**Product**
A knuckle boom loader crane, mounted on a truck behind the cab, with hydraulic extensions and outriggers.

**Who needs it and why**
Hauliers and builders' merchants who deliver pallets, steel and machines to sites with no crane. One driver sets it up, unloads and folds it for the road.

**Lifting**
- 4 t at 3.5 m from the slewing axis, main boom level
- Main boom works from 15° below level to 60° above
- Hydraulic reach of at least 11 m from the slewing axis
- Slews through at least a full turn, also with the rated load and the truck leaning 3°
- The load stays up if a hose bursts

**Standing and travelling**
- Outrigger feet at least 4.2 m apart
- Feet at least 200 mm clear of the road when stowed, and able to reach 200 mm below road level
- Folded: at most 2.55 m wide (road limit) and 1.2 m along the frame
- At most 2,600 kg without oil

**The truck**
- Frame 860 mm wide; top of subframe 1.15 to 1.3 m above the road
- Fixing by M24 tie bolts, in pairs 100 mm apart, centred on lines 860 mm apart; spacing along the frame is free
- The frame twists by up to 5° under the crane on rough ground
- The truck's pump gives up to 350 bar; supply 24 V

**Environment and standard**
- Outdoors all year, with road salt and site dirt
- EN 12999 for loader cranes

**Making**
- 400 a year
- We are a medium-sized maker of lifting equipment, with our own plate, welding, machining, heat treatment, hydraulics and paint shops. Suppliers cover forging, all kinds of casting, extrusion, plastics, composites and electronics.

---

**What the load asks for**

Four tonnes at 3.5 m is 137 kNm about the slewing axis, and about 160 kNm with the booms' weight. I set the oil at 320 bar, below the truck's 350. The main pivot will sit 345 mm behind the slewing axis, so the lift cylinder sees 39.2 kN × 3.845 m = 151 kNm from the load alone. I rate the lift for 160 kNm of load there, with the booms' weight on top.

The road limit shapes everything else. An 11 m crane has to fold into 2.55 m.

**Folding and reaching**

The inner boom is 2.2 m long and the outer boom about 2.5 m. If the outer boom folded in the inner boom's plane, it would run into the column. I stand it 330 mm to one side, on a box-section bridge, so it folds past. The price is torsion in the inner boom: 40 kN × 0.33 m = 13 kNm.

Drawn in and straight, the hook pin is 4.33 m from the axis. Three extensions with strokes of 1.8, 2.0 and 2.0 m would give 10.1 m. I need four, which give 12.1 m. The first stroke is cut to 1.8 m by a stop tube, because that stage bears most.

Each stage is a hexagon of two bent 5 mm halves. Its sloping faces centre it on acetal pads: two below at the mouth and two above at the tail. Each extension has its own 63 mm cylinder, which gives 25 MPa × 3,117 mm² = 78 kN. Three of these cylinders ride on moving stages, and long hoses to them would need reels, so the rods are hollow and pass the oil on. A 12 mm feed tube inside carries one line, and the space round it carries the other. In the rod head the bore is 15 mm, and 15² − 12² = 9², so both ways have the same area.

**Lifting through a wide swing**

The inner boom parks at 50° below level and rises to 73°. A 160 mm bore at 320 bar pushes 643 kN. Pinned straight to the boom, the cylinder would need a 0.32 m arm at 70° up to give 206 kNm. With its pin on a 0.61 m radius, that takes about 1.07 m of stroke. Closed, such a cylinder is about 1.5 m long, and only about 1.0 m lies between its pins when parked.

Instead, the rod pushes a pin that joins two 520 mm links to a 160 mm lever. The stroke is 720 mm. Level, the lever pushes 643 kN at a 0.364 m arm, or 234 kNm; at 70° up it still gives 206 kNm. The knuckle has the same cylinder and a similar linkage. The rod pins span 320 mm between their links, so hardened 90 mm sleeves stiffen them.

**Turning the column**

A slewing ring with a motor turns endlessly, but then three pairs of boom lines need a rotary joint. The brief asks for one turn. A rack between two 100 mm pistons drives a pinion cut on the column's shaft, and the hoses go up through the shaft's 110 mm bore. The travel of 720 mm on a 100 mm pitch radius is 412°. At 280 bar the torque is 220 kN × 0.1 m = 22 kNm. A 3° lean takes 160 × sin 3° = 8.4 kNm, and bush friction at 0.1 takes up to 9 kNm, with the rack's force included.

The bushes are 490 mm apart between centres. The full 234 kNm puts 478 kN on each, and the rack, whose 20° teeth push 220 / cos 20° = 234 kN, adds 167 kN at the upper one and 67 kN at the lower. Both are phosphor bronze, greased. The shaft's 184 mm neck bears about 280 MPa at 160 kNm, so shaft and rack are 42CrMo4 with hardened teeth.

**Standing on a frame that twists**

Outrigger beams in line, end to end in a 1.9 m cross beam, could be only 0.95 m long. With 540 mm left inside, the feet would stand 2.9 m apart. Side by side, each beam is 1,850 mm long and runs out 1,310 mm, for a span of 4.73 m. A leg at 320 bar pushes 161 kN, and at the mouth the 140 × 260 × 6 beam then bears about 740 MPa. That rules out ordinary structural steel.

Bolted rigidly at both rows, the base would be wrung by the frame. The rear has four solid feet. The front stands on a rocker that swings 6° each way on a hollow journal. The rows are 966 mm apart, so 234 kNm puts about 242 kN on the rocker.

**Materials and processes at 400 a year**

Booms, extensions, outrigger beams and links are wear steel of 450 HB, which I size to 960 MPa. Plates are laser cut and bent on the brake, with no dies to pay off. This asks for one thickness in each piece and seams that a torch can reach. Pin bores in the booms are finished in line after welding. Column shell, rocker and brackets are S355.

The slew housing joins two bush seats, the rack's tunnel and the journal's nose, so I have it cast in steel, as I do the column's foot and head. Sand casting asks for 1.5° of draft and 4 mm of stock on the bored seats. The housing's bush seats are bored after it is welded into the cross beam.

Barrels are honed tube and rods are chromed bar. The tank is rotationally moulded HDPE with a 6 mm wall, and the covers are thermoformed ASA; both need only simple moulds. I buy the valves, filters, cooler, controller, hook, cam followers, joint bushes, seals and couplings.

**Order of assembly**

1. Weld and paint the base, column, booms and barrels.
2. Press in the bushes, then fit the rocker with its journal, the rack guide, rack, pistons and slew tubes.
3. Slide in the outriggers, then screw on their mouth blocks and fit the locks.
4. Mount the tank, cooler, filter and valves.
5. Lower in the column and fit its nut from below.
6. Pin on the inner boom, the lift cylinder and its links.
7. Nest the extensions, fit their cylinders, and pin on the outer boom and hook.
8. Connect the hoses, grease, fill, bleed and load test.

**Check against the brief**

- **4 t at 3.5 m:** met on paper for the cylinders' push. 234 kNm against 151 leaves 83 for the booms' weight and friction, and the knuckle, rated for 110 kNm of load, sees 39.2 kN × 1.645 m = 64.5. The strength of the welded seams, where heat softens the wear steel, isn't shown; it has to be worked out to EN 12999, fatigue included, before release. The load test must confirm it and settle the chart for longer reach.
- **Boom range:** met, 20° below to 70° above at the rated moment.
- **Reach:** met, 12.1 m.
- **Slewing:** met, 412°. The torque on a slope is met on paper; friction is to be tested.
- **Burst hose:** met for the hoses, missed for the extensions' pipes. Valves on the boom, leg and slew cylinders shut the oil in. One valve guards all four extensions, with only steel pipe beyond it. A broken pipe there is not covered. Every port where a pipe joins an extension cylinder, rod heads included, needs a rupture valve before release; its closing flow and the room for it at the rod heads have to be worked out, and it may slow the extensions.
- **Outrigger span:** met, 4.73 m.
- **Feet:** met. They are 260 mm clear on the lowest truck and reach 290 mm below the road on the highest.
- **Folded width:** met, 2.52 m. One end lies 1,269 mm from the frame's centre line, so the truck builder has 6 mm to spare on that side.
- **Length along the frame:** met, about 1.06 m.
- **Mass:** missed. 2,650 kg is 50 kg over. The reach has 1.1 m to spare and the span 0.53 m, so the outer boom, extensions and outrigger beams must be shorter before release. By how much has to be worked out, with the stability on a narrower stand.
- **Frame twist:** met, 6°.
- **Truck interfaces:** met, with 26 mm holes for M24, 320 bar and 24 V.
- **Salt and dirt, EN 12999:** to be tested and assessed.

Weak spots to gauge in the type test:

- The necks of the extension rod heads, at an estimated 380 MPa against a yield of 650, with 4 t hanging along the drawn-in boom. With M27 stems they would bear 540, and 675 under a 25% overload in the load test. The M30 stems have necks of 27 mm instead of 24, round the same 15 mm bore: 540 × (24² − 15²) / (27² − 15²) = 376 MPa, where I allow 430 (650 / 1.5). The rod's wall round the stem is 5.9 mm at its thinnest and has 1.8 times the neck's area.
- The inner boom's lower edge at the knuckle, at an estimated 570 MPa.
- The outrigger beams at their mouths. Their 740 MPa at a leg's full push is too much: the same factor of 1.5 allows 640 (960 / 1.5). Running out 200 mm less would bring it to 740 × 1,215 / 1,415 = 635 MPa; they need that or a thicker wall.
- The wear steel itself. It is sold on hardness, so yield and toughness need a test for each heat.

With the outer boom folded beyond 110°, the jib cylinder only parks the boom.

The model still lacks the rupture valves at the extension cylinders' ports, and it still has the longer outer boom, extensions and outrigger beams, with the beams' full run-out and 6 mm wall.

design.py (build123d, millimetres) builds the pieces and their assembly, and ends with product, the parts list, where each made piece names the folder of its shop programs. Its other words: bodies: what moves as one, the first standing still; joins: how the copies of a body hold; joints: a tree, each at 0 in the pose drawn; stops: copies that meet at the end of a range; loops: pins that close a linkage; couples: gears, screws, belts and cables; cables: drawn only; order: each copy with the way it comes from, and how far; show: about six seconds of the product at work; stands: false if it is held, hung or bolted down; mounted: what a wall, door or bench holds; part_of: the larger machine; carries: the load of its use; yearly: how many are made in a year; spec: the ratings, loads, sizes and flows of such a product. Part 1 of 4:

FILE: design.py
"""Knuckle boom loader crane, 16.5 t m, with two linkages and four hydraulic extensions."""
import functools
import math
from collections import namedtuple

from build123d import *


# ---- Pose
SLEW, RISE, FOLD = 30, 41, 93  # column toward the rocker, inner boom above level, outer boom against the inner
PARK_RISE, PARK_FOLD = -50, 161  # folded for the road
BEAM_OUT = 700
BAR, SLEW_BAR, EXTEND_BAR, RATED_N = 320, 280, 250, 40000
DRAFT, STOCK = 1.5, 4  # of the castings
PLAY, SEAM_GAP = 0.25, 0.3  # between sliding plates, and round a tube that is welded in

# ---- Cross beam and outriggers; x is across the truck
MOUNT = 890  # top of the truck's subframe
BASE_X, BASE_L, BASE_FRONT, BASE_T, BASE_R, WEB_T = 80, 1900, 170, 8, 30, 6
BEAM_W, BEAM_H, BEAM_T, BEAM_R, BEAM_L, BEAM_STROKE = 140, 260, 6, 18, 1850, 1310
FLOOR, BEAM_GAP, HEADROOM, BLOCK_T, BLOCK_W, BLOCK_L, BULKHEAD_H = 904, 5, 3, 12, 50, 60, 160
BEAM_Z = FLOOR + BEAM_GAP + BEAM_H / 2
LANE = (BEAM_W + WEB_T) / 2 + BEAM_GAP
BASE_W = BEAM_W + 2 * (LANE + BEAM_GAP + BASE_T)
BASE_Y = BASE_FRONT + BASE_W / 2
ROOF = BEAM_Z + BEAM_H / 2 + HEADROOM + BLOCK_T
BASE_TOP = ROOF + BASE_T
MOUTH_PAD, MOUTH_SCREWS, RIB_T, RIB_H, RIB_LEG = 80, (-20, 20), 20, 45, (25, 105)
LOCK_AT, LOCK_Y, LOCK_D, LOCK_LIFT, LOCK_THREAD, LOCK_NOSE = 100, -40, 16, 20, 24, 36  # beam locks
ROLLER_D, ROLLER_W, ROLLER_STUD, ROLLER_BLOCK, ROLLER_NOTCH = 40, 20, 18, (50, 40), 55  # cam followers KR40
GLIDE, GLIDE_AT, GLIDE_Z = (40, 3.5), 40, 60  # the plugs that guide a beam
END_T, HUB_D, HUB_L, HUB_Z, HUB_SEAT, HUB_PORT, GUARD_DROP, VALVE_GUARD_T = 20, 140, 170, 1030, 16, 32, 345, 5
HANDLE_Z, HANDLE_D, MARK_AT, MARK_D = 1140, 20, (-415, 58), 20
FRAME_X, FRAME_W, TIE_PITCH, TIE_HOLE, TIE_OUT, BASE_FOOT = 170, 860, 100, 26, 38, (56, 64, 120)  # truck frame 860 wide, M24 tie bolts
TIE_BOLTS = [FRAME_X + (rail * FRAME_W + way * TIE_PITCH) / 2 for rail in (-1, 1) for way in (-1, 1)]
TOP_TIE_T, TOP_TIE_END, BOTTOM_TIE = 12, BASE_Y + 25, (300, 70, 20)
BASE_GUSSET_AT, BASE_GUSSET_T = 100, 20  # one on each side of the rack guide

# ---- Rocker
JOURNAL_Z, JOURNAL_D, JOURNAL_BORE, JOURNAL_SEAT, CROSS_PIN_AT, CROSS_PIN_D = 1016, 130, 94, 74, 55, 12
NOSE_Y, ROCKER_W, ROCKER_T, ROCKER_ENDS, SLEEVE_D, SLEEVE_OUT = -380, 100, 15, (-446, 680), 160, 5
ROCKER_FRONT = NOSE_Y - 1 - SLEEVE_OUT - ROCKER_W
ROCKER_TILT, ROCKER_BUSH, CHEEK_T = 6, (135, 140, 50), 12

# ---- Slewing drive
HOUSING_Z, HOUSING_D, HOUSING_WALL, RIM_D, RIM_Z = (915, 1490), 320, 18, 340, 1425
UPPER_BUSH, LOWER_BUSH = (235, 260, 80), (150, 175, 90)  # bore, outside, length
THRUST_D, THRUST_T = 290, 10
FOOT_Z = HOUSING_Z[1] + THRUST_T
SPIGOT_D, SPIGOT_L, SPIGOT_WELD, SHAFT_NECK, COVE_R, SHAFT_BORE, SHAFT_THREAD = UPPER_BUSH[0], 85, 40, 184, 24, 110, 140
MODULE, TEETH, PRESSURE, SHIFT, FACE, BACKLASH = 10, 20, 20, 0.5, 100, 0.6
PITCH_R, GAP_HALF = MODULE * TEETH / 2, (math.pi * MODULE + BACKLASH) / 4
RACK_Y, RACK_Z, RACK_L, RACK_W, RACK_H, RACK_CHAMFER, RACK_GAPS = 120, 1310, 1150, 60, 80, 9, 27
RACK_LINE = PITCH_R + SHIFT * MODULE - RACK_Y
RACK_BACK = RACK_LINE - MODULE + RACK_W
TUNNEL_X, TUNNEL_D, TUBE_THREAD, TUBE_CREST, TUBE_GRIP = 213, 160, 115, 114.9, 38  # M115 x 2, 6g
TUNNEL_R = TUNNEL_D / 2 + 3  # as cast, at the parting
GUIDE_Y, GUIDE_THREAD = 225, 64
PAD_Z, PAD_HALF = 1150, 210
JOURNAL_PLAY, GREASE_D, GREASE_GROOVE, NIPPLE_SEAT, LOWER_NIPPLE_SUNK = 0.3, 5, 8, 10, 4

# ---- Cylinders; z runs from the cap toward the rod
Ram = namedtuple("Ram", "bore od rod stroke piston cap collar thread stud stud_l out")
BOOM_RAM = Ram(160, 185, 80, 720, 80, 45, 0, 170, 56, 62, 13)
EXT_RAM = Ram(63, 73, 45, 2000, 50, 30, 95, 70, 27, 32, 6)
LEG_RAM = Ram(80, 100, 60, 700, 100, 0, 120, 90, 30, 45, 39)
SLEW_RAM = Ram(100, 120, 0, 720, 60, 50, 0, 0, 24, 36, 0)
COLLAR_L, GLAND_T, GLAND_THREAD_AT, FINE, RELIEF, ROD_FIT = 90, 12, 55, 2, 5, 0.16
PILOT, SOCKET, SEAT_STEP, LEAD_IN, GROUND_CONE, STOP_TUBE_L = 5, 12, 4, 8, 0.8, 200
PORT_AT, CAP_PORT, ROD_PORT_AT, PORT_D, PORT_L, PORT_FLAT, COUPLING_L = 22, 30, 40, 18, 20, 2, 26  # ports M18 x 1.5 to DIN 3852
PISTON_GROOVES = {63: (52, 4.2), 80: (64.5, 6.3), 100: (84.5, 6.3), 160: (139, 8.1)}  # ISO 7425-1: root and width
ROD_GROOVES = {45: (55, 8), 60: (70, 8), 80: (95, 12.5)}  # ISO 5597
GUIDE_RING_AT, GUIDE_RING_W, GUIDE_RING_T, SEAL_PLAY = 26, 15, 1.5, 0.6
HEAD_SPIGOT, HEAD_SEAL = (33, 14), (29, 2.5)  # an O-ring 29 x 2.5 seals each hollow rod
PIPE_D, PIPE_WALL, PIPE_R, PIPE_LIFT, PIPE_IN = 12, 1.5, 24, 38, 12
MANIFOLD, VALVE, VALVE_SCREWS, VALVE_PORT = (55, 60, 110), (50, 60, 100), ((-18, -38), (18, 38)), 20
LIFT_VALVE_AT, LEG_VALVE_AT = 250, 290
EYE_WALL, EYE_T, EYE_NECK, ROD_NECK = 20, 100, 90, 72
CAP_NECKS = 109, 100  # lift and jib: both pistons land on their caps as the booms park, so the hook bears only their weight

# ---- Column and linkages; points are (x, z) in the plane of the booms
PIN_D, PIN_FIT, PIN_WAY, BUSH_D, BUSH_L, LONG_BUSH_L, SPACER_D = 65, 0.22, 70, 75, 40, 70, 85
PIVOT_SLEEVE_D, ANCHOR_SLEEVE_D = 100, 95
PIN_SLEEVE_D, LARGE_BUSH_D, BUSH_FIT = 90, 100, 0.07  # hardened sleeves stiffen the pins that span far
RAM_FOOT, PIVOT, ANCHOR = (216, 1608), (-345, 3080), (-490, 3013)
SHELL_AT, LEAN, SHELL_L, SHELL_DEPTH, SHELL_W, SHELL_T, SHELL_R = (-50, 1710), 13.5, 1240, (250, 210), 230, 8, 25
LUG_HALF, LINK_Y, LINK_T, LINK_R = 124, 160, 30, 65
FLAG_SCREW, PIN_HEAD = 72, (9, 6)  # the head is so much wider than its pin, and so high
LIFT_LINK, LIFT_LEVER, JIB_LINK, JIB_LEVER = 520, 160, 430, 180
LEVER_Y, LIFT_LEVER_T, JIB_LEVER_T = 53, 70, 45
COVER_AT, COVER_L, COVER_WALL, COVER_SCREWS, COVER_SCREW_Y = 400, 640, 2.8, (120, 520), 68
REAR_WINDOW, FRONT_WINDOW, WINDOW_D = 600, 330, 70
DUCT_AT, DUCT_L, DUCT_W, DUCT_H, DUCT_SCREWS, DUCT_Y = 180, 1050, 40, 25, (150, 1000), 72
HOSE_GUIDE_AT, HOSE_GUIDE, HOSE_GUIDE_D, HOSE_GUIDE_R = 1155, [(0, -55), (230, -55), (230, 55), (0, 55)], 8, 20

# ---- Inner boom, from the main pivot
INNER_HALF, INNER_T, INNER_R, INNER_TOP, DOUBLER_T = 135, 8, 30, 470, 8
INNER_BACK, BELLY_Z, BELLY_T, BELLY_ENDS, BELLY_UP = (250, 2100), 268, 6, (265, 2070), 425
LEVER_PIN, JIB_FOOT, JIB_ANCHOR, KNUCKLE = (355, 100), (660, 125), (2160, 275), (2200, 150)
HEEL_R, TIP_R, HEEL_BACK, HEEL_FRONT, THROAT = 85, 75, (164, 341), (325, 33), (2085, 200)
CHIN = (2125, 106)  # the belly line runs into the knuckle's eye with no notch
BELLY_LINE = [(500, 58, 400), (665, 44, 200), (1083, 162, 2000), (1367, 222, 2000), (1651, 262, 1500), (1980, 264, 350)]
LIFT_EYE, LUG_TONGUE = (185, 480), 70

# ---- Outer boom and extensions, from the tail, about the middle of the hexagon
OFFSET, KNUCKLE_AT, EAR_PIN = 330, (426, -125), (676, -105)  # knuckle bracket
EAR_T, BRIDGE_AT, BRIDGE, SADDLE_T = 25, (840, 35), (250, 150, 10, 30), 12
KEEL_STUDS, GUSSET_T = (1230, 1350, 2400), 12
PARK_PIN, PARK_PIN_D, PARK_PIN_END = (1840, -163), 50, 218
STAGES, HEX_HALF, HEX_APEX, HEX_T, HEX_R, SIDE_GAP, PAD_T = 5, 110, 195, 5, 15, 6, 12
MOUTH, MOUTH_STEP, MOUTH_SLOPE, TAIL, TAIL_SLOPE = 2495, 96, 1.17, 86, 0.8
BAND_T, BAND_W, BAND_R, BAND_GAP, BAND_LIP, FIRST_BAND_W, SIDE_SCREW_AT = 8, 72, 24, 2.5, 8, 110, (2356, 72)
SLIDE_L, TAIL_SLIDE_AT, KEY, KEY_SCREWS, GREASE_HOLE_AT = 160, 110, (120, 36, 8), (22, 48), 1800  # the pads that bear the load
WEAR_PAD, PAD_SCREWS, SHIM_T, INSERT_D, INSERT_L = (72, 50, 10), (-24, 24), 1, 12, 8
WEAR_PLUG, PLUG_SPIGOT, PLUG_AT = (54, 10.5), 24, 50
YOKE_AT, YOKE_STEP, YOKE_T, YOKE_LEG, YOKE_THREAD, HEAD_THREAD = 2320, 98, 30, 14, 85, 36
HOLLOW_R, HOLLOW_CLEAR = 60, 10
EXT_AXES, EXT_TURNS = [(-90, 215), (-40, 310), (90, 215), (70, 335)], [30, 0, -45, 0]
COLLAR_SHOULDER, HEAD_D, HEAD_FLATS, HEAD_BORE, HEAD_STEM, ROD_NUT_T = 42, 54, 48, 15, 30, 18  # the stem screws into the rod
FEED_D, FEED_CHAMFER, FEED_SEAT, FEED_REACH, FEED_GROOVE = 12, 0.8, 40, 28, (15.2, 8, 3)  # for an O-ring 12 x 2: root, place and width
EXT_PIPE_R, EXT_PIPE_L, CLIPS_AT = 29, 1250, (680, 1180)
HOOK_AT, HOOK_PIN_D, HOOK_EYE, HOOK_LUG_T, CLEVIS_W, SWIVEL_Z = (2900, -222), 30, 30.5, 25, 58, -82
CLIP_WIRE, CLIP_AT, CLIP_GROOVE = 2.5, CLEVIS_W + 2, (62, 2.65)  # DIN 471

# ---- Tank, cooler and valves
TANK = [(-1062, 1465, 50), (-345, 1465, 40), (-345, 1792, 35), (-475, 1796, 25), (-475, 2220, 40), (-1050, 2220, 90), (-1080, 1880, 900)]
TANK_Y, TANK_W, TANK_Z, TANK_TOP, TANK_WALL, NECK_TOP = 360, 320, 1465, 2220, 6, 2255
STRAP_X, STRAP_W, STRAP_T, STRAP_R, STRAP_SCREW, GROOVE = -715, 40, 4, 20, 176, 10
FILLER_X, RETURN_X, COCK_Z, COCK_X, FILLER_D, RETURN_D, COCK_D = -965, -865, 1536, -345, 50, 60, 33
BOSS_H, BOSS_WALL, BOSS_FLANGE = 10, 5, 12
TRAY_T, STANDS_X = 6, (-680, -440)
COOLER_AT, COOLER_SCREWS = (510, 375, 1480), [(x, y) for x in (-150, 150) for y in (-30, 30)]
FILTER_AT, FILTER_SCREWS, SHELF_T, GUARD_Y, GUARD_D, GUARD_R = (840, 95, 1168), (-28, 28), 6, 42, 14, 22
HOOD = [(-965, 1016, 30), (-785, 1016, 40), (-745, 1038, 40), (-436, 1038, 30), (-436, 1143, 30), (-348, 1208, 35), (-348, 1378, 35), (-510, 1394, 200), (-965, 1339, 35)]
HOOD_Y, HOOD_DEPTH, HOOD_WALL, HOOD_MOUTH, FORM_DRAFT = 45, 195, 2.7, -912, 4
HOOD_HOLES, HOOD_HOLE_D = [(-772, 1279), (-772, 1197)], 18
BRACKET_T, BRACKET_R, BANK_AT, BANK_SCREWS = 6, 14, (-670, -40, 1066), [(-170, 45), (170, 45)]
BANK_INLET, BANK_PITCH, BANK_W, STOP_BUTTON_AT, BUTTON_THREAD, BRACKET_LEFT, DESK_T = 96, 42, 60, (-215, 0, 74), 20, -865, 3
BOX_AT, BOX_DEPTH, BOX_GLANDS, BOX_SCREWS = (-554, 1157), 66, range(-66, 67, 22), [(x, z) for x in (-71, 71) for z in (-57, 57)]
DUMP_AT, DUMP_DEPTH, DUMP_SCREWS = (-593, -100, 985), 49, (-100, 100)
SIDE_VALVE_AT, SIDE_VALVE_SCREWS = (860, -LANE), (-48, 48)

UP = (Align.CENTER, Align.CENTER, Align.MIN)
DOWN = (Align.CENTER, Align.CENTER, Align.MAX)
COS30, TAN30 = math.cos(math.radians(30)), math.tan(math.radians(30))


# ======== Sketches that many pieces share
def outline(points):
    """A polygon; a third number rounds that corner."""
    with BuildSketch() as sketch:
        Polygon(*[p[:2] for p in points], align=None)
        for x, y, radius in (p for p in points if len(p) > 2):
            fillet(sketch.vertices().sort_by_distance((x, y, 0))[0], radius)
    return sketch.sketch


def belt(circles):
    """The outline that a belt takes round circles (x, y, r), anticlockwise; r is 0 at a corner and negative in a hollow."""
    spans = []
    for (x, y, r), (u, v, s) in zip(circles, circles[1:] + circles[:1]):
        out = Vector(1, 0).rotate(Axis.Z, bearing((x, y), (u, v)) - math.degrees(math.acos((r - s) / math.hypot(u - x, v - y))))
        spans.append((Vector(x, y) + out * r, Vector(u, v) + out * s))
    with BuildSketch() as sketch:
        with BuildLine():
            for (a, b), (c, _) in zip(spans, spans[1:] + spans[:1]):
                Line(a, b)
                if b != c:
                    TangentArc(b, c, tangent=b - a)
        make_face()
    return sketch.sketch


def section(points):
    """Half the section of a turned piece from (diameter, z); a third number chamfers that corner."""
    with BuildSketch() as sketch:
        Polygon(*[(p[0] / 2, p[1]) for p in points], align=None)
        for d, z, size in (p for p in points if len(p) > 2):
            chamfer(sketch.vertices().sort_by_distance((d / 2, z, 0))[0], size)
    return Plane.XZ * sketch.sketch


def groove(d, root, z, width):
    return [(d, z), (root, z), (root, z + width), (d, z + width)]


def strip(points, thickness, radius):
    """The section of a bent plate: the points are its inner face, and turn left."""
    with BuildSketch() as sketch:
        with BuildLine():
            FilletPolyline(*points, radius=radius)
            offset(amount=thickness, side=Side.RIGHT)
        make_face()
    return sketch.sketch


def make_plate(edge, thickness, holes=(), plane=Plane.XZ):
    """A flat plate from its corners or sketch and its holes (x, y, d); it grows from its plane toward +x, +y or +z."""
    with BuildPart() as plate:
        with BuildSketch(plane):
            add(edge if isinstance(edge, Sketch) else outline(edge))
            for x, y, d in holes:
                with Locations((x, y)):
                    Circle(d / 2, mode=Mode.SUBTRACT)
        extrude(amount=thickness, dir=[abs(v) for v in plane.z_dir])
    return plate.part


def make_ring(bore, outside, length):
    with BuildPart() as ring:
        Cylinder(outside / 2, length, align=UP)
        Hole(bore / 2)
    return ring.part


def drill(at, along, d, depth):
    """A drilled hole with its point, in the piece that is being built."""
    point = d / 2 / math.tan(math.radians(59))
    add(Plane(at, z_dir=along) * revolve_profile([(0, 0), (d, 0), (d, depth), (0, depth + point)]), mode=Mode.SUBTRACT)


def grease_way(place, depth):
    """Tapped M6 for a nipple, in the piece that is being built; z of the place looks outward."""
    drill(place.position, -Plane(place).z_dir, GREASE_D, depth)
    add(place * revolve_profile([(0, 0), (6, 0), (6, -NIPPLE_SEAT), (0, -NIPPLE_SEAT)]), mode=Mode.SUBTRACT)


def revolve_profile(points):
    with BuildPart() as body:
        revolve(section(points), Axis.Z)
    return body.part


def make_bent(points, radius, d, wall=0):
    """Rod or pipe bent in the XZ plane."""
    with BuildPart() as bent:
        with BuildLine(Plane.XZ) as path:
            FilletPolyline(*points, radius=radius)
        with BuildSketch(Plane(path.line @ 0, z_dir=path.line % 0)):
            Circle(d / 2)
            if wall:
                Circle(d / 2 - wall, mode=Mode.SUBTRACT)
        sweep()
    return bent.part


def side(point, y=0):
    return Pos(point[0], y, point[1])


def across(point, y):
    """A place whose z runs through the booms, away from the rocker."""
    return side(point, y) * Rot(X=-90)


def on(frame, point):
    place = (frame * side(point)).position
    return place.X, place.Z


def bearing(a, b):
    return math.degrees(math.atan2(b[1] - a[1], b[0] - a[0]))


def aim(a, b, y=0):
    return side(a, y) * Rot(Y=-bearing(a, b))


# ======== Cross beam, outriggers and rocker
def make_beam_half():
    """The front half of the cross beam; turned round, it is the rear half."""
    half = BASE_W / 2 - BASE_T
    with BuildPart() as angle:
        extrude(Plane.YZ * strip([(0, ROOF), (-half, ROOF), (-half, MOUNT)], BASE_T, BASE_R), BASE_L / 2, both=True)
        with Locations((-BASE_L / 2, -LANE, BASE_TOP)):
            with Locations((LOCK_AT, -LOCK_Y)):
                Hole(LOCK_THREAD / 2 + 0.5, 20)
            with Locations(*[(MOUTH_PAD / 2, y) for y in MOUTH_SCREWS]):
                Hole(5.5, 20)
        with Locations(*[(SIDE_VALVE_AT[0] + x, SIDE_VALVE_AT[1], BASE_TOP) for x in SIDE_VALVE_SCREWS]):
            Hole(4, 20)
        with Locations(across((GLIDE_AT - BASE_L / 2, BEAM_Z + GLIDE_Z), -half)):
            Hole(PLUG_SPIGOT / 2, 20)
    return angle.part


def make_flat(length, width, thickness, holes=()):
    with BuildPart() as flat:
        Box(length, width, thickness, align=UP)
        for x, y, d in holes:
            with Locations((x, y)):
                Hole(d / 2)
    return flat.part


def make_floor():
    """A notch at each mouth takes the roller on which the beam runs out."""
    with BuildPart() as floor:
        Box(BASE_L, BASE_W - 2 * BASE_T, BASE_T, align=UP)
        with Locations((BASE_L / 2, LANE), (-BASE_L / 2, -LANE)):
            Box(2 * ROLLER_NOTCH, ROLLER_W + 2 + 2 * ROLLER_BLOCK[1], 3 * BASE_T, mode=Mode.SUBTRACT)
    return floor.part


def make_web():
    glides = [(way * (BASE_L / 2 - GLIDE_AT), BEAM_Z + GLIDE_Z - (FLOOR + ROOF) / 2, PLUG_SPIGOT) for way in (-1, 1)]
    return make_flat(BASE_L, ROOF - FLOOR, WEB_T, [(240 * k, 0, 170) for k in range(-3, 4)] + glides)


def make_base_foot():  # an M24 tie bolt goes through it, with room for washer and socket
    return make_flat(*BASE_FOOT, [(0, TIE_OUT - BASE_FOOT[1] / 2, TIE_HOLE)])


def make_top_tie():
    """Goes round the back of the housing and leads its pull into the roof."""
    edge = [(175, 70, 8), (270, 215, 40), (270, TOP_TIE_END, 20)]
    return make_plate(edge + [(-x, y, r) for x, y, r in edge[::-1]], TOP_TIE_T, [(0, 0, HOUSING_D + SEAM_GAP)], Plane.XY)


def make_bottom_tie():  # ties the housing to the floor
    return make_flat(*BOTTOM_TIE)


def make_base_gusset():
    """Leads the feet's force from the rear wall to the rack's tunnel, so that the cross beam stays square; the slew lines pass under its nose."""
    wall, tie, seat = BASE_FRONT + BASE_W, BASE_TOP + TOP_TIE_T, 2 * (TUNNEL_R - BASE_GUSSET_AT * math.tan(math.radians(DRAFT)))
    sole = [(285, tie), (TOP_TIE_END, tie), (TOP_TIE_END + 20, BASE_TOP), (wall, BASE_TOP, BASE_R + BASE_T), (wall, 1110)]
    back = [(wall + 20, 1110, 8), (wall + 35, 1230, 60), (170, 1405, 10), (RACK_Y, RACK_Z), (285, 1250, 40)]
    return make_plate(sole + back, BASE_GUSSET_T, [(RACK_Y, RACK_Z, seat + SEAM_GAP)], Plane.YZ)


def make_roller_block():
    wide, long = ROLLER_BLOCK
    with BuildPart() as block:
        with Locations((0, ROLLER_D / 2 - BEAM_GAP - wide / 2)):
            Box(wide, wide, long, align=DOWN)
        Hole(ROLLER_STUD / 2)
    return block.part


def make_plug(d, high):
    """Its spigot is pressed into a hole."""
    with BuildPart() as plug:
        revolve(section([(0, 1 - HEX_T), (PLUG_SPIGOT + 0.1, 1 - HEX_T, 0.5), (PLUG_SPIGOT + 0.1, 0), (d, 0), (d, high, 2), (0, high)]), Axis.Z)
    return plug.part


def make_glide():
    return make_plug(*GLIDE)


TAIL_GLIDES = [*(side((GLIDE_AT - BEAM_L, -GLIDE_Z), way * BEAM_W / 2) * Rot(X=-way * 90) for way in (-1, 1)), side((GLIDE_AT - BEAM_L, -BEAM_H / 2)) * Rot(X=180)]

def make_beam():
    with BuildPart() as beam:
        with BuildSketch(Plane.YZ):
            RectangleRounded(BEAM_W, BEAM_H, BEAM_R)
            RectangleRounded(BEAM_W - 2 * BEAM_T, BEAM_H - 2 * BEAM_T, BEAM_R - BEAM_T, mode=Mode.SUBTRACT)
        extrude(amount=-BEAM_L)
        with Locations(*[(-LOCK_AT - out, LOCK_Y, BEAM_H / 2) for out in (0, BEAM_OUT, BEAM_STROKE)]):
            Hole(LOCK_D / 2 + 1.5, 20)
        with Locations(*TAIL_GLIDES):
            Hole(PLUG_SPIGOT / 2, 20)
        with Locations(across(MARK_AT, 0)):
            Hole(MARK_D / 2)
    return beam.part


def make_beam_block():  # stops the beam
    return make_flat(BLOCK_L, BLOCK_W, BLOCK_T)

def make_tail_plate():  # under the leg's force its toes bear on the floor, next to the webs
    y, top, toe = BEAM_W / 2, BEAM_H / 2 + BLOCK_T, -(BEAM_H + BEAM_GAP) / 2
    return make_plate([(-y, toe, 5), (y, toe, 5), (y, top, BASE_R), (-y, top, BASE_R)], BLOCK_T, [(0, 0, 90)], Plane.YZ)


def make_bulkhead():  # stands under the mouth block at a lock hole
    y, z = BEAM_W / 2 - BEAM_T - 0.5, BEAM_H / 2 - BEAM_T
    return make_plate([(-y, z - BULKHEAD_H), (y, z - BULKHEAD_H), (y, z, BEAM_R), (-y, z, BEAM_R)], BASE_T, plane=Plane.YZ)


def make_mouth_block():  # the leg's force lifts the beam against it
    return make_flat(MOUTH_PAD, MOUTH_PAD, BLOCK_T, [(0, y, 10) for y in MOUTH_SCREWS])


def make_mouth_rib():
    """Holds the roof down over the mouth block."""
    inner, wall, (wide, long) = -LANE - 20, BASE_W / 2 - LANE, RIB_LEG
    return make_plate([(inner, 0), (wall, 0, BASE_R + BASE_T), (wall, -long), (wall + wide, -long, 15), (wall + wide, RIB_H, 50), (inner, RIB_H, 15)], RIB_T, plane=Plane.YZ)


def make_end_plate():
    y, z = BEAM_W / 2 + 12, BEAM_H / 2 + 14
    return make_plate([(-y, -z, 20), (y, -z, 20), (y, z, 20), (-y, z, 20)], END_T, plane=Plane.YZ)


def make_lock_boss():
    return make_ring(LOCK_THREAD, 45, LOCK_THREAD)


def make_handle():
    with BuildPart() as handle:
        revolve(section([(0, 0), (50, 0), (50, 65, 3), (HANDLE_D, 65), (HANDLE_D, 130, 3), (0, 130)]), Axis.Z)
    return handle.part


def hub_blank():
    return revolve_profile([(0, -HUB_L / 2), (HUB_D, -HUB_L / 2, 3), (HUB_D, HUB_L / 2, 3), (0, HUB_L / 2)])


def make_leg_hub():
    """Closes the top of the leg's barrel, which stands in its seat along -x."""
    with BuildPart() as hub:
        add(hub_blank())
        with Locations(Plane((HUB_SEAT, 0, 0), z_dir=(-1, 0, 0))):
            Cylinder((LEG_RAM.od + SEAM_GAP) / 2, HUB_D, align=UP, mode=Mode.SUBTRACT)
        drill((HUB_SEAT, 0, 0), (1, 0, 0), 20, 26)
        drill((HUB_PORT, -HUB_D / 2, 0), (0, 1, 0), PIPE_D, HUB_D / 2 - 4)
    return hub.part


def make_valve_guard():
    """Hangs from the hub's outer face, beside the leg's valve."""
    return make_plate([(-35, -30, 8), (35, -30, 8), (35, -GUARD_DROP, 15), (-90, -GUARD_DROP, 15), (-90, -170, 40)], VALVE_GUARD_T, plane=Plane.YZ)


def make_ball_foot():
    stud = LEG_RAM.stud
    with BuildPart() as foot:
        with BuildSketch(Plane.XZ):
            add(outline([(0, 0), (34, 0, 26), (34, 32), (16, 32), (16, 86), (42, 86), (42, 105), (0, 105)]))
        revolve(axis=Axis.Z)
        revolve(section([(0, 105), *groove(stud, stud - 3, 105, RELIEF)[1:], (stud, 105 + LEG_RAM.stud_l, 1.5), (0, 105 + LEG_RAM.stud_l)]), Axis.Z)
    return foot.part


def make_rocker_cheek():
    left, right, sole = *ROCKER_ENDS, MOUNT + ROCKER_T
    edge = [(left, sole), (right, sole), (right, 1020), (360, 1020, 200), (100, 1116, 100), (45, 1146, 110), (-70, 1146, 110), (-122, 1066, 20), (left, 1066)]
    return make_plate(edge, CHEEK_T, [(0, JOURNAL_Z, SLEEVE_D + SEAM_GAP)])


def make_rocker_sole():
    """Its tongue lies under the housing's nose and limits the tilt."""
    left, right = ROCKER_ENDS
    edge = [(left, 0), (right, 0), (right, ROCKER_W), (130, ROCKER_W, 10), (110, 150, 15), (-110, 150, 15), (-130, ROCKER_W, 10), (left, ROCKER_W)]
    return make_plate(edge, ROCKER_T, [(x, ROCKER_W / 2, TIE_HOLE) for x in TIE_BOLTS], Plane.XY)


SLEEVE_L = ROCKER_W + 2 * SLEEVE_OUT
SLEEVE_NIPPLE = Pos(0, -SLEEVE_D / 2, SLEEVE_L / 2) * Rot(X=90)


def make_rocker_sleeve():
    """Grease goes in between its two bushes."""
    bore = ROCKER_BUSH[1]
    with BuildPart() as sleeve:
        revolve(section([(bore, 0, 1), (SLEEVE_D, 0, 2), (SLEEVE_D, SLEEVE_L, 2), (bore, SLEEVE_L, 1)]), Axis.Z)
        with Locations(SLEEVE_NIPPLE):
            Hole(3, 15)
    return sleeve.part


def make_journal():
    """Pressed into the housing's nose up to its shoulder, and pinned; the rocker swings behind the head."""
    d, shank, head = JOURNAL_D + 0.08, ROCKER_BUSH[0] - JOURNAL_PLAY, JOURNAL_SEAT + SLEEVE_L + 1.5
    with BuildPart() as journal:
        revolve(section([(JOURNAL_BORE, 0), (d, 0, 2), (d, JOURNAL_SEAT), (shank, JOURNAL_SEAT), (shank, head), (SLEEVE_D - 8, head), (SLEEVE_D - 8, head + 12, 2), (JOURNAL_BORE, head + 12, 3)]), Axis.Z)
        drill((0, -d / 2, JOURNAL_SEAT - CROSS_PIN_AT), (0, 1, 0), CROSS_PIN_D, 25)
    return journal.part


# ======== Slewing drive
def nose(points, inset):
    """The housing's nose, which narrows toward the journal."""
    with BuildPart() as body:
        extrude(Plane.YZ * outline(points), 150, both=True, taper=DRAFT)
        extrude(outline([(inset - 142, -50), (inset - 84, -390), (84 - inset, -390), (142 - inset, -50)]), HOUSING_Z[1], mode=Mode.INTERSECT)
        fillet([e for e in body.edges() if abs(e.center().X) > 50 and 0.3 < abs((e % 0.5).Z) < 0.9], 14)
    return body.part


@functools.cache
def housing_casting():
    low, high = HOUSING_Z
    with BuildPart() as casting:
        revolve(section([(0, low - 10), (HOUSING_D, low - 10), (HOUSING_D, RIM_Z - 10), (RIM_D, RIM_Z), (RIM_D, high + 10), (0, high + 10)]), Axis.Z)
        add(nose([(-60, low), (NOSE_Y - 6, low), (NOSE_Y - 6, 1112), (-60, 1390)], 0))
        with BuildSketch(Plane.YZ):
            with Locations((RACK_Y, RACK_Z)):
                Circle(TUNNEL_R)
        extrude(amount=TUNNEL_X + STOCK, both=True, taper=DRAFT)
        extrude(Plane.YZ * outline([(143, low + 10), (BASE_FRONT + 8, low + 10), (BASE_FRONT + 8, PAD_Z), (143, PAD_Z)]), PAD_HALF, both=True, taper=DRAFT)
        add(across((0, RACK_Z), RACK_Y) * revolve_profile([(0, 0), (110, 0), (100, GUIDE_Y - RACK_Y + 10), (0, GUIDE_Y - RACK_Y + 10)]))
        stock = [(NOSE_Y - 20, low - 6), (GUIDE_Y + STOCK, low - 6), (GUIDE_Y + STOCK, high + 6), (NOSE_Y - 20, high + 6)]
        extrude(Plane.YZ * outline(stock), 300, both=True, taper=DRAFT, mode=Mode.INTERSECT)
    return casting.part


@functools.cache
def housing_core():
    low, high, room = *HOUSING_Z, HOUSING_D - 2 * HOUSING_WALL
    lower, upper, hub, neck = LOWER_BUSH[1] - 2 * STOCK, UPPER_BUSH[1] - 2 * STOCK, low + LOWER_BUSH[2], high - UPPER_BUSH[2]
    with BuildPart() as core:
        revolve(section([(0, low - 70), (lower, low - 70), (lower, hub), (215, hub, 4), (225, low + 28, 6), (room, low + 28, 6), (room, neck - 10), (upper, neck + 1), (upper, high + 70), (0, high + 70)]), Axis.Z)
        with Locations((HOUSING_D / 2 - 25, 0, low)):  # leaves a rib for the lower bush's grease way
            Box(80, 24, LOWER_BUSH[2] / 2 + 12, align=UP, mode=Mode.SUBTRACT)
        add(nose([(-60, 1040), (-160, 1040), (-180, 945), (-305, 945), (-305, 1140), (-60, 1350)], HOUSING_WALL))
        with Locations(across((0, JOURNAL_Z), NOSE_Y - 70)):
            Cylinder(JOURNAL_D / 2 - STOCK, 160, align=UP)
        with Locations(across((0, RACK_Z), RACK_Y)):
            Cylinder(GUIDE_THREAD / 2 - STOCK, 170, align=UP)
        with Locations(Plane((0, RACK_Y, RACK_Z), z_dir=(1, 0, 0))):
            Cylinder(TUBE_THREAD / 2 - STOCK, 2 * TUNNEL_X + 120)
            Cylinder(TUBE_THREAD / 2 + STOCK, 2 * (TUNNEL_X - TUBE_GRIP - STOCK))
    return core.part


GREASE_WAYS = [(Rot(Z=215) * side((RIM_D / 2, HOUSING_Z[1] - UPPER_BUSH[2] / 2)) * Rot(Y=90), 48),  # upper bush, lower bush, teeth
               (side((HOUSING_D / 2 - LOWER_NIPPLE_SUNK, HOUSING_Z[0] + LOWER_BUSH[2] / 2)) * Rot(Y=90), 69),
               (Pos(155, RACK_Y, RACK_Z + TUNNEL_D / 2 - 0.8), 25)]


def make_housing():
    low, high = HOUSING_Z
    with BuildPart() as housing:
        add(housing_casting())
        add(housing_core(), mode=Mode.SUBTRACT)
        with Locations((0, (NOSE_Y + GUIDE_Y) / 2, low)):
            Box(2 * TUNNEL_X, GUIDE_Y - NOSE_Y, high - low, align=UP, mode=Mode.INTERSECT)
        with Locations((0, BASE_FRONT + 20, low)):
            Box(500, 40, PAD_Z - low + 5, align=UP, mode=Mode.SUBTRACT)
        for place, d, depth in ((Pos(Z=low), *LOWER_BUSH[1:]), (Pos(Z=high) * Rot(X=180), *UPPER_BUSH[1:]), (across((0, JOURNAL_Z), NOSE_Y), JOURNAL_D, JOURNAL_SEAT)):
            with Locations(place):
                Cylinder(d / 2, depth + 3 * (d > JOURNAL_D), align=UP, mode=Mode.SUBTRACT)
        with Locations(Plane((0, RACK_Y, RACK_Z), z_dir=(1, 0, 0))):
            Hole(TUBE_THREAD / 2)
        drill((0, GUIDE_Y, RACK_Z), (0, -1, 0), GUIDE_THREAD, 80)
        drill((0, NOSE_Y + CROSS_PIN_AT, low), (0, 0, 1), CROSS_PIN_D, 45)
        with Locations(GREASE_WAYS[1][0]):  # spot face
            Cylinder(11, 10, align=UP, mode=Mode.SUBTRACT)
        for way in GREASE_WAYS:
            grease_way(*way)
    return housing.part


def grease_groove(d, root, z):
    return groove(d, root, z - GREASE_GROOVE / 2, GREASE_GROOVE)


def grease_holes(z):
    """They join a bush's outer groove to its inner one."""
    with BuildPart() as holes:
        with Locations(side((0, z)) * Rot(Y=90), across((0, z), 0)):
            Cylinder(GREASE_D / 2, HOUSING_D)
    return holes.part


def make_upper_bush():
    (bore, seat, length), outside = UPPER_BUSH, UPPER_BUSH[1] + 0.09
    with BuildPart() as bush:
        revolve(section([(bore, -length, 1), (outside, -length, 2), *grease_groove(outside, seat - 4, -length / 2), (outside, 0), (THRUST_D, 0), (THRUST_D, THRUST_T, 1), (bore, THRUST_T, 3),
                         *grease_groove(bore, bore + 4, -length / 2)[::-1]]), Axis.Z)
        add(grease_holes(-length / 2), mode=Mode.SUBTRACT)
    return bush.part


def make_lower_bush():
    (bore, seat, length), outside = LOWER_BUSH, LOWER_BUSH[1] + 0.09
    with BuildPart() as bush:
        revolve(section([(bore, 0, 1), (outside, 0, 1), *grease_groove(outside, seat - 4, length / 2), (outside, length, 2), (bore, length, 2), *grease_groove(bore, bore + 4, length / 2)[::-1]]), Axis.Z)
        add(grease_holes(length / 2), mode=Mode.SUBTRACT)
    return bush.part


def tooth_gap(flank):
    """The open section of a gap that faces +x, from the points of one flank, root first; its root is one full round."""
    with BuildLine() as gap:
        edge = Spline(*flank)
        mirror(about=Plane.XZ)
        TangentArc(flank[0], (flank[0].X, -flank[0].Y), tangent=-(edge % 0))
    return gap.wire()


def pinion_gap():
    pressure = math.radians(PRESSURE)
    base, wide = PITCH_R * math.cos(pressure), GAP_HALF - SHIFT * MODULE * math.tan(pressure)
    return tooth_gap([Vector(base, -base * roll).rotate(Axis.Z, math.degrees(wide / PITCH_R - math.tan(pressure) + pressure + roll)) for roll in (0.21, 0.26, 0.33, 0.42, 0.52, 0.63, 0.76)])


def rack_gap():
    return tooth_gap([Vector(x, GAP_HALF + x * math.tan(math.radians(PRESSURE))) for x in (-MODULE, MODULE + 1)])


def gap_face(gap):
    return Face(Wire([*gap.edges(), Edge.make_line(gap @ 0, gap @ 1)]))


SHAFT_SHOULDER, COVE_Z = HOUSING_Z[0] - 0.5, HOUSING_Z[1] - UPPER_BUSH[2] + 5


def pinion_blank():
    """The upper journal runs on into the column's foot with no step: it is shrunk in, and the groove round its cone is welded full from above."""
    lower, upper, spigot, tip, end = LOWER_BUSH[0] - JOURNAL_PLAY, UPPER_BUSH[0] - JOURNAL_PLAY, SPIGOT_D + 0.08, 2 * (PITCH_R + (1 + SHIFT) * MODULE), SHAFT_SHOULDER - 24
    teeth, top = RACK_Z - FACE / 2, FOOT_Z + SPIGOT_L
    with BuildPart() as blank:
        revolve(section([(SHAFT_BORE, end), (SHAFT_THREAD, end, 1.5), *groove(SHAFT_THREAD, SHAFT_THREAD - 3, SHAFT_SHOULDER - RELIEF, RELIEF)[:3], (lower, SHAFT_SHOULDER, 1), (lower, end + 125), (SHAFT_NECK, teeth - 60),
                         (SHAFT_NECK, teeth), (tip, teeth, 2), (tip, teeth + FACE), (SHAFT_NECK, teeth + FACE), (SHAFT_NECK, COVE_Z), (upper, COVE_Z), (upper, FOOT_Z - 2), (spigot, FOOT_Z),
                         (spigot, top - SPIGOT_WELD), (spigot - 2 * SPIGOT_WELD * TAN30, top), (SHAFT_BORE, top)]), Axis.Z)
        fillet(blank.edges().filter_by(GeomType.CIRCLE).filter_by_position(Axis.Z, COVE_Z - 1, COVE_Z + 1).sort_by(SortBy.RADIUS)[0], COVE_R)
    return blank.part


def make_pinion_shaft():
    with BuildPart() as shaft:
        add(pinion_blank())
        with BuildSketch(Plane.XY.offset(RACK_Z)):
            with PolarLocations(0, TEETH, 180 / TEETH):
                add(gap_face(pinion_gap()))
        extrude(amount=FACE / 2, both=True, mode=Mode.SUBTRACT)
    return shaft.part


def make_rack():
    """Its teeth point to -y; y = 0 is the axis of the slew tubes."""
    with BuildPart() as rack:
        with Locations((0, RACK_BACK - RACK_W / 2)):
            Box(RACK_L, RACK_W, RACK_H)
        chamfer(rack.edges().filter_by(Axis.X).group_by(Axis.Y)[-1], RACK_CHAMFER)  # clears the tubes' bore
        with BuildSketch():
            with Locations((0, RACK_LINE)), GridLocations(math.pi * MODULE, 0, RACK_GAPS, 1):
                add(gap_face(rack_gap()), rotation=-90)
        extrude(amount=RACK_H, both=True, mode=Mode.SUBTRACT)
        for way in (-1, 1):
            drill((way * RACK_L / 2, 0, 0), (-way, 0, 0), SLEW_RAM.stud, SLEW_RAM.stud_l + 12)
    return rack.part


GUIDE_L = GUIDE_Y - RACK_Y - RACK_BACK - 0.1
GUIDE_WAY = Pos(Z=GUIDE_L + GLAND_T), 66


def make_rack_guide():
    length = GUIDE_L
    with BuildPart() as guide:
        revolve(section([(0, 0), (GUIDE_THREAD - 4, 0, 1), (GUIDE_THREAD - 4, 28), (GUIDE_THREAD, 30),
                         *groove(GUIDE_THREAD, GUIDE_THREAD - 4, length - RELIEF, RELIEF)[:3], (84, length), (84, length + GLAND_T, 1), (0, length + GLAND_T)]), Axis.Z)
        for x in (-28, 28):
            drill((x, 0, length + GLAND_T), (0, 0, -1), 8, 7)
        drill((0, 0, 0), (0, 0, 1), 10, 18)  # grease pocket
        grease_way(*GUIDE_WAY)
    return guide.part


SLEW_TUBE_L = RACK_L / 2 + SLEW_RAM.piston + SLEW_RAM.stroke / 2 - TUNNEL_X


def make_slew_tube():
    ram, mouth = SLEW_RAM, SLEW_TUBE_L + TUBE_GRIP
    with BuildPart() as tube:
        revolve(section([(ram.bore, -PILOT), (ram.od, -PILOT), (ram.od, SLEW_TUBE_L), (TUBE_THREAD - 3, SLEW_TUBE_L), (TUBE_THREAD - 3, SLEW_TUBE_L + RELIEF), (TUBE_CREST, SLEW_TUBE_L + RELIEF),
                         (TUBE_CREST, mouth, 1.5), (ram.bore + 4, mouth), (ram.bore, mouth - LEAD_IN)]), Axis.Z)
    return tube.part


# ======== Cylinders
def barrel_length(ram):
    return ram.stroke + ram.piston


def rod_length(ram):
    return ram.stroke + COLLAR_L + GLAND_T + ram.out


def gland_seat(ram, at=0):
    """From the mouth inward: the thread and its relief, a cone that leads in the gland's O-ring, and one for the piston's seal."""
    seat = ram.thread - SEAT_STEP
    steps = [(ram.thread, COLLAR_L), *groove(ram.thread, ram.thread + 1, GLAND_THREAD_AT, RELIEF)[:0:-1], (seat + 1.8, GLAND_THREAD_AT), (seat, GLAND_THREAD_AT - 3), (seat, 2 + LEAD_IN), (ram.bore, 2)]
    return [(d, at + z) for d, z in steps]


def port(radius, z, d):
    """A hole from +x through the wall of the piece that is being built."""
    drill((radius, 0, z), (-1, 0, 0), d, PORT_L)


def milled_flat(radius, way=1):
    """What is milled off for a coupling's seal or a spanner."""
    return Pos(way * radius) * Rot(Y=way * 90) * make_flat(300, 100, 10)


def make_barrel(ram):
    """Honed tube, which reaches over its cap's pilot; a boom's barrel is thick enough to take the gland itself."""
    low, length = -PILOT if ram.cap else 0, barrel_length(ram)
    mouth = [(ram.od, length), (ram.bore, length)] if ram.collar else [(ram.od, length + COLLAR_L), *gland_seat(ram, length)]
    with BuildPart() as barrel:
        revolve(section([(ram.bore, low), (ram.od, low), *mouth]), Axis.Z)
        if not ram.collar:
            port(ram.od / 2, length + PORT_AT, PIPE_D)
    return barrel.part


def make_cap(ram):
    """The pilot centres it and backs the root; the bevel lets the weld fill the barrel's whole wall."""
    pilot, land = ram.bore - 0.1, ram.bore + 2
    with BuildPart() as cap:
        revolve(section([(0, -ram.cap), (ram.od, -ram.cap, 5), (ram.od, (land - ram.od) / 2 - PILOT), (land, -PILOT), (pilot, -PILOT), (pilot, 0, 1), (0, 0)]), Axis.Z)
        if ram is EXT_RAM:
            Hole(PORT_D / 2)
        else:
            drill((0, 0, 0), (0, 0, -1), 16, CAP_PORT + 4)
            drill((ram.od / 2, 0, -CAP_PORT), (-1, 0, 0), PIPE_D, ram.od / 2 - 4)
        if ram is SLEW_RAM:
            add(milled_flat(ram.od / 2 - PORT_FLAT), mode=Mode.SUBTRACT)
            port(ram.od / 2 - PORT_FLAT, -CAP_PORT, PORT_D)
    return cap.part


def make_collar(ram):
    """The threaded mouth, socketed over the barrel for a fillet weld; an extension's collar also goes through its yoke."""
    outside = [(ram.collar, COLLAR_L, 1.5)]
    if ram is EXT_RAM:
        outside = [*groove(ram.collar, YOKE_THREAD - 3, COLLAR_SHOULDER, RELIEF)[:3], (YOKE_THREAD, COLLAR_SHOULDER + RELIEF), (YOKE_THREAD, COLLAR_L, 1.5)]
    with BuildPart() as collar:
        revolve(section([(ram.od + 0.1, -SOCKET), (ram.collar, -SOCKET, 2), *outside, *gland_seat(ram), (ram.bore, 0), (ram.od + 0.1, 0)]), Axis.Z)
        if ram is EXT_RAM:
            add(milled_flat(ram.collar / 2 - PORT_FLAT), mode=Mode.SUBTRACT)
        port(ram.collar / 2, PORT_AT, PORT_D if ram is EXT_RAM else PIPE_D)
    return collar.part


def seal_seat(ram, kind):
    """The diameter on which a seal bears, and the root, width and place of its groove."""
    if kind == "piston":
        return ram.bore, *PISTON_GROOVES[ram.bore], 10
    seat = ram.thread - SEAT_STEP
    return {"gland": (seat, seat - 5.8, 6, 41), "rod": (ram.rod, *ROD_GROOVES[ram.rod], 70), "wiper": (ram.rod, ram.rod + 8, 5, 94)}[kind]


def seal_groove(ram, kind, d):
    _, root, width, place = seal_seat(ram, kind)
    return groove(d, root, place, width)[::1 if root < d else -1]


def make_gland(ram):
    """An extension's gland is recessed past the port in its rod, which so stays open at full stroke."""
    land, bore, nose_d, flange, top = ram.thread - SEAT_STEP - 0.1, ram.rod, ram.bore - 4, ram.thread + 10, COLLAR_L + GLAND_T
    recess = ROD_PORT_AT + 5 if ram is EXT_RAM else 30
    with BuildPart() as gland:
        revolve(section([(bore + 6, 0), (nose_d, 0, 1), (nose_d, 33), (land, 38), *seal_groove(ram, "gland", land), (land, GLAND_THREAD_AT + 2), (ram.thread, GLAND_THREAD_AT + 4),
                         *groove(ram.thread, ram.thread - 3, COLLAR_L - RELIEF, RELIEF)[:3], (flange, COLLAR_L), (flange, top, 2), (bore, top, 1),
                         *seal_groove(ram, "wiper", bore), *seal_groove(ram, "rod", bore), (bore, recess, 1), (bore + 6, recess)]), Axis.Z)
        with Locations(Plane((nose_d / 2, 0, PORT_AT), z_dir=(1, 0, 0))):
            Hole(4, nose_d / 2)
        for way in (-1, 1):  # for a pin spanner
            drill((0, way * (flange + bore + 4) / 4, top), (0, 0, -1), 6, 7)
    return gland.part

def make_piston(ram):
    """Its stud screws into the rod or the rack; the feed tube slides through an O-ring in an extension's piston."""
    d, top = ram.bore - 0.4, ram.piston + ram.stud_l
    with BuildPart() as piston:
        revolve(section([(0, 0), (d, 0, 3), *seal_groove(ram, "piston", d), *groove(d, ram.bore - 2 * GUIDE_RING_T, GUIDE_RING_AT, GUIDE_RING_W), (d, ram.piston, 2),
                         *groove(ram.stud, ram.stud - 3, ram.piston, RELIEF)[1:], (ram.stud, top, 1.5), (0, top)]), Axis.Z)
        for way in (-1, 1):  # for a pin spanner
            drill((0, way * ram.bore / 4, 0), (0, 0, 1), 10, 12)
        if ram is EXT_RAM:
            root, place, width = FEED_GROOVE
            with Locations((0, 0, top)):
                CounterBoreHole(4.5, FEED_D / 2 + 0.05, FEED_SEAT)
            with Locations((0, 0, top - place)):
                Cylinder(root / 2, width, align=DOWN, mode=Mode.SUBTRACT)
    return piston.part

def make_rod(ram):
    """The cone at its tail leads it through the gland's seals."""
    d, length = ram.rod - ROD_FIT, rod_length(ram)
    tail = ram.rod - (GROUND_CONE if ram is EXT_RAM else 4)  # too long for the lathe: it is ground, and a fitting cone is screwed into its tail
    with BuildPart() as rod:
        revolve(section([(0, 0), (tail, 0), (d, LEAD_IN), (d, length), (0, length)]), Axis.Z)
        if ram is EXT_RAM:  # hollow: it carries the oil on to the next cylinder
            Hole(ram.stud / 2 - 1)
            drill((0, 0, length), (0, 0, -1), *HEAD_SPIGOT)
            for place, size, depth in ((Plane.XY.reverse(), ram.stud, ram.stud_l), (Plane.XY.offset(length), HEAD_STEM, HEAD_STUD)):
                with Locations(place):
                    Hole(size / 2, depth + 4)
            port(ram.rod / 2, ROD_PORT_AT, 7)
        else:
            drill((0, 0, 0), (0, 0, 1), ram.stud, ram.stud_l + 12)
        if ram is LEG_RAM:
            drill((0, 0, length), (0, 0, -1), ram.stud, ram.stud_l + 12)
    return rod.part


def make_stop_tube():
    """Keeps the first extension, which bears most, further in its boom; its hole lies over the rod's port."""
    with BuildPart() as tube:
        add(make_ring(EXT_RAM.rod, EXT_RAM.bore - 5, STOP_TUBE_L))
        port(EXT_RAM.bore / 2, ROD_PORT_AT, PIPE_D)
    return tube.part


HEAD_SHOULDER = COLLAR_SHOULDER + YOKE_STEP - COLLAR_L - GLAND_T - EXT_RAM.out
HEAD_STUD = HEAD_SPIGOT[1] + EXT_RAM.stud_l
HEAD_L = HEAD_SHOULDER + YOKE_T + ROD_NUT_T + 4


def head_blank():
    stud, spigot, reach = HEAD_STEM, HEAD_SPIGOT[0] - 0.1, HEAD_SPIGOT[1] - 1
    return revolve_profile([(FEED_D + 0.1, HEAD_L), (FEED_D + 0.1, HEAD_SHOULDER + 0.9), (HEAD_BORE, HEAD_SHOULDER), (HEAD_BORE, -HEAD_STUD), (stud, -HEAD_STUD, 1.5), *groove(stud, stud - 3, -reach - RELIEF, RELIEF)[:3],
                            (spigot, -reach, 0.5), *groove(spigot, HEAD_SEAL[0], -8, 3.4), (spigot, 0), (HEAD_D, 0), (HEAD_D, HEAD_SHOULDER), *groove(HEAD_THREAD, HEAD_THREAD - 3, HEAD_SHOULDER, RELIEF)[1:], (HEAD_THREAD, HEAD_L, 1.5)])


def make_rod_head():
    """The feed tube is brazed in at the floor of the port in its tip; the oil round the tube leaves by the port in one of its flats."""
    with BuildPart() as head:
        add(head_blank())
        add([milled_flat(HEAD_FLATS / 2, way) for way in (-1, 1)], mode=Mode.SUBTRACT)
        port(HEAD_FLATS / 2, HEAD_SHOULDER / 2, PORT_D)
        drill((0, 0, HEAD_L), (0, 0, -1), PORT_D, PORT_L)
    return head.part


FEED_AT = EXT_RAM.piston + EXT_RAM.stud_l - FEED_REACH
FEED_L = EXT_RAM.piston + rod_length(EXT_RAM) + HEAD_L - PORT_L - FEED_AT


def make_feed_tube():
    bore = FEED_D - 2 * PIPE_WALL
    return revolve_profile([(bore, 0), (FEED_D, 0, FEED_CHAMFER), (FEED_D, FEED_L, FEED_CHAMFER), (bore, FEED_L)])


EYES = {"Cap eye": (BUSH_D, CAP_NECKS[0]), "Jib cap eye": (LARGE_BUSH_D, CAP_NECKS[1]), "Rod eye": (LARGE_BUSH_D, ROD_NECK)}


def nipple_place(name):
    return Pos(EYES[name][0] / 2 + EYE_WALL) * Rot(Y=90)


def make_eye(name):
    """Grease goes in between its two bushes."""
    seat, neck = EYES[name]
    with BuildPart() as eye:
        with BuildSketch(Plane.XZ):
            Circle(seat / 2 + EYE_WALL)
            Rectangle(EYE_NECK, neck, align=(Align.CENTER, Align.MIN))
            Circle(seat / 2, mode=Mode.SUBTRACT)
        extrude(amount=EYE_T / 2, both=True)
        with Locations(nipple_place(name)):
            Hole(3, EYE_WALL + 2)
    return eye.part


def make_manifold(tapped=False):
    """Lies on the barrel at x = 0; a pipe or a coupling enters each end, and the valve bridges its two ports."""
    high, wide, long = MANIFOLD
    with BuildPart() as block:
        Box(high, wide, long, align=(Align.MIN, Align.CENTER, Align.CENTER))
        for way in (-1, 1):
            drill((PIPE_LIFT, 0, way * long / 2), (0, 0, -way), PIPE_D, long / 2 - VALVE_PORT + 6)
            if tapped:
                drill((PIPE_LIFT, 0, way * long / 2), (0, 0, -way), PORT_D, PORT_L)
            drill((high, 0, way * VALVE_PORT), (-1, 0, 0), 9, high - PIPE_LIFT)
        for y, z in VALVE_SCREWS:
            drill((high, y, z), (-1, 0, 0), 8, 22)
    return block.part


def pipe_path(ram, valve_at, to_cap):
    """From the manifold along the barrel and down into a port."""
    lift, way = ram.od / 2 + PIPE_LIFT, -1 if to_cap else 1
    z = barrel_length(ram) + PORT_AT if not to_cap else -CAP_PORT if ram.cap else HUB_SEAT - HUB_PORT
    return [(lift, valve_at + way * (MANIFOLD[2] / 2 - PIPE_IN)), (lift, z), (ram.od / 2 - 5, z)]


JIB_VALVE_AT = (barrel_length(BOOM_RAM) + PORT_AT - CAP_PORT) / 2
PIPES = {f"{name} {end} pipe": pipe_path(ram, at, end == "cap") for name, ram, at in (("Lift", BOOM_RAM, LIFT_VALVE_AT), ("Leg", LEG_RAM, LEG_VALVE_AT)) for end in ("cap", "rod")}
PIPES["Jib pipe"] = pipe_path(BOOM_RAM, JIB_VALVE_AT, False)
EXT_LOOP = -EXT_RAM.cap - 65
EXT_PIPE = [(0, PIPE_IN - COUPLING_L - EXT_RAM.cap), (0, EXT_LOOP), (2 * EXT_PIPE_R, EXT_LOOP), (2 * EXT_PIPE_R, EXT_PIPE_L)]


def make_pipe(name):
    return make_bent(PIPES[name], PIPE_R, PIPE_D, PIPE_WALL)


def make_feed_pipe():
    with BuildPart() as pipe:
        with BuildLine(Plane.XZ):
            start, turn = EXT_PIPE[0], EXT_LOOP + EXT_PIPE_R
            Line(start, (0, turn))
            ThreePointArc((0, turn), (EXT_PIPE_R, EXT_LOOP), (2 * EXT_PIPE_R, turn))
            Line((2 * EXT_PIPE_R, turn), EXT_PIPE[-1])
        with BuildSketch(Plane.XY.offset(start[1])):
            Circle(PIPE_D / 2)
            Circle(PIPE_D / 2 - PIPE_WALL, mode=Mode.SUBTRACT)
        sweep()
    return pipe.part


# ======== Column
SHELL = side(SHELL_AT) * Rot(Y=-LEAN)
SHELL_TAPER = math.degrees(math.atan((SHELL_DEPTH[0] - SHELL_DEPTH[1]) / 2 / SHELL_L))
REAR_FACE, FRONT_FACE = (Pos(X=way * SHELL_DEPTH[0] / 2) * Rot(Y=-way * SHELL_TAPER) for way in (-1, 1))


def shell_corner(way, top, beyond=0):
    return on(SHELL, (way * (SHELL_DEPTH[top] / 2 + 6), top * SHELL_L + beyond))


@functools.cache
def foot_casting():
    with BuildPart() as casting:
        extrude(Plane.XZ * outline([(-125, 1515), (120, 1515), (120, 1600), shell_corner(1, 0, 6), shell_corner(-1, 0, 6)]), SHELL_W / 2 + 6, both=True, taper=DRAFT)
        fillet([e for e in casting.edges() if abs(e.center().Y) > SHELL_W / 2 and abs((e % 0.5).Z) > 0.8], 30)
        revolve(section([(0, FOOT_Z - 10), (RIM_D - 2, FOOT_Z - 10), (RIM_D - 2, 1524), (310, 1532), (240, 1660), (0, 1660)]), Axis.Z)
        extrude(Plane.XZ * outline([(-300, FOOT_Z - 6), (300, FOOT_Z - 6), (300, 1900), (-300, 1900)]), 200, both=True, taper=DRAFT, mode=Mode.INTERSECT)
        x, z = RAM_FOOT
        extrude(Plane.XZ * outline([(50, z - 72, 20), (x + 78, z - 76, 74), (x + 78, z + 76, 74), (50, z + 78, 20)]), LUG_HALF - 6, both=True, taper=DRAFT)
        with BuildSketch(Plane.XZ):
            with Locations(RAM_FOOT):
                Circle(58)
        extrude(amount=LUG_HALF + STOCK, both=True, taper=DRAFT)
        extrude(Plane.XZ * belt([(x, z, 58), (x - FLAG_SCREW, z, 16)]), LUG_HALF + STOCK, dir=(0, 1, 0), taper=DRAFT)  # seat of the pin's flag
    return casting.part
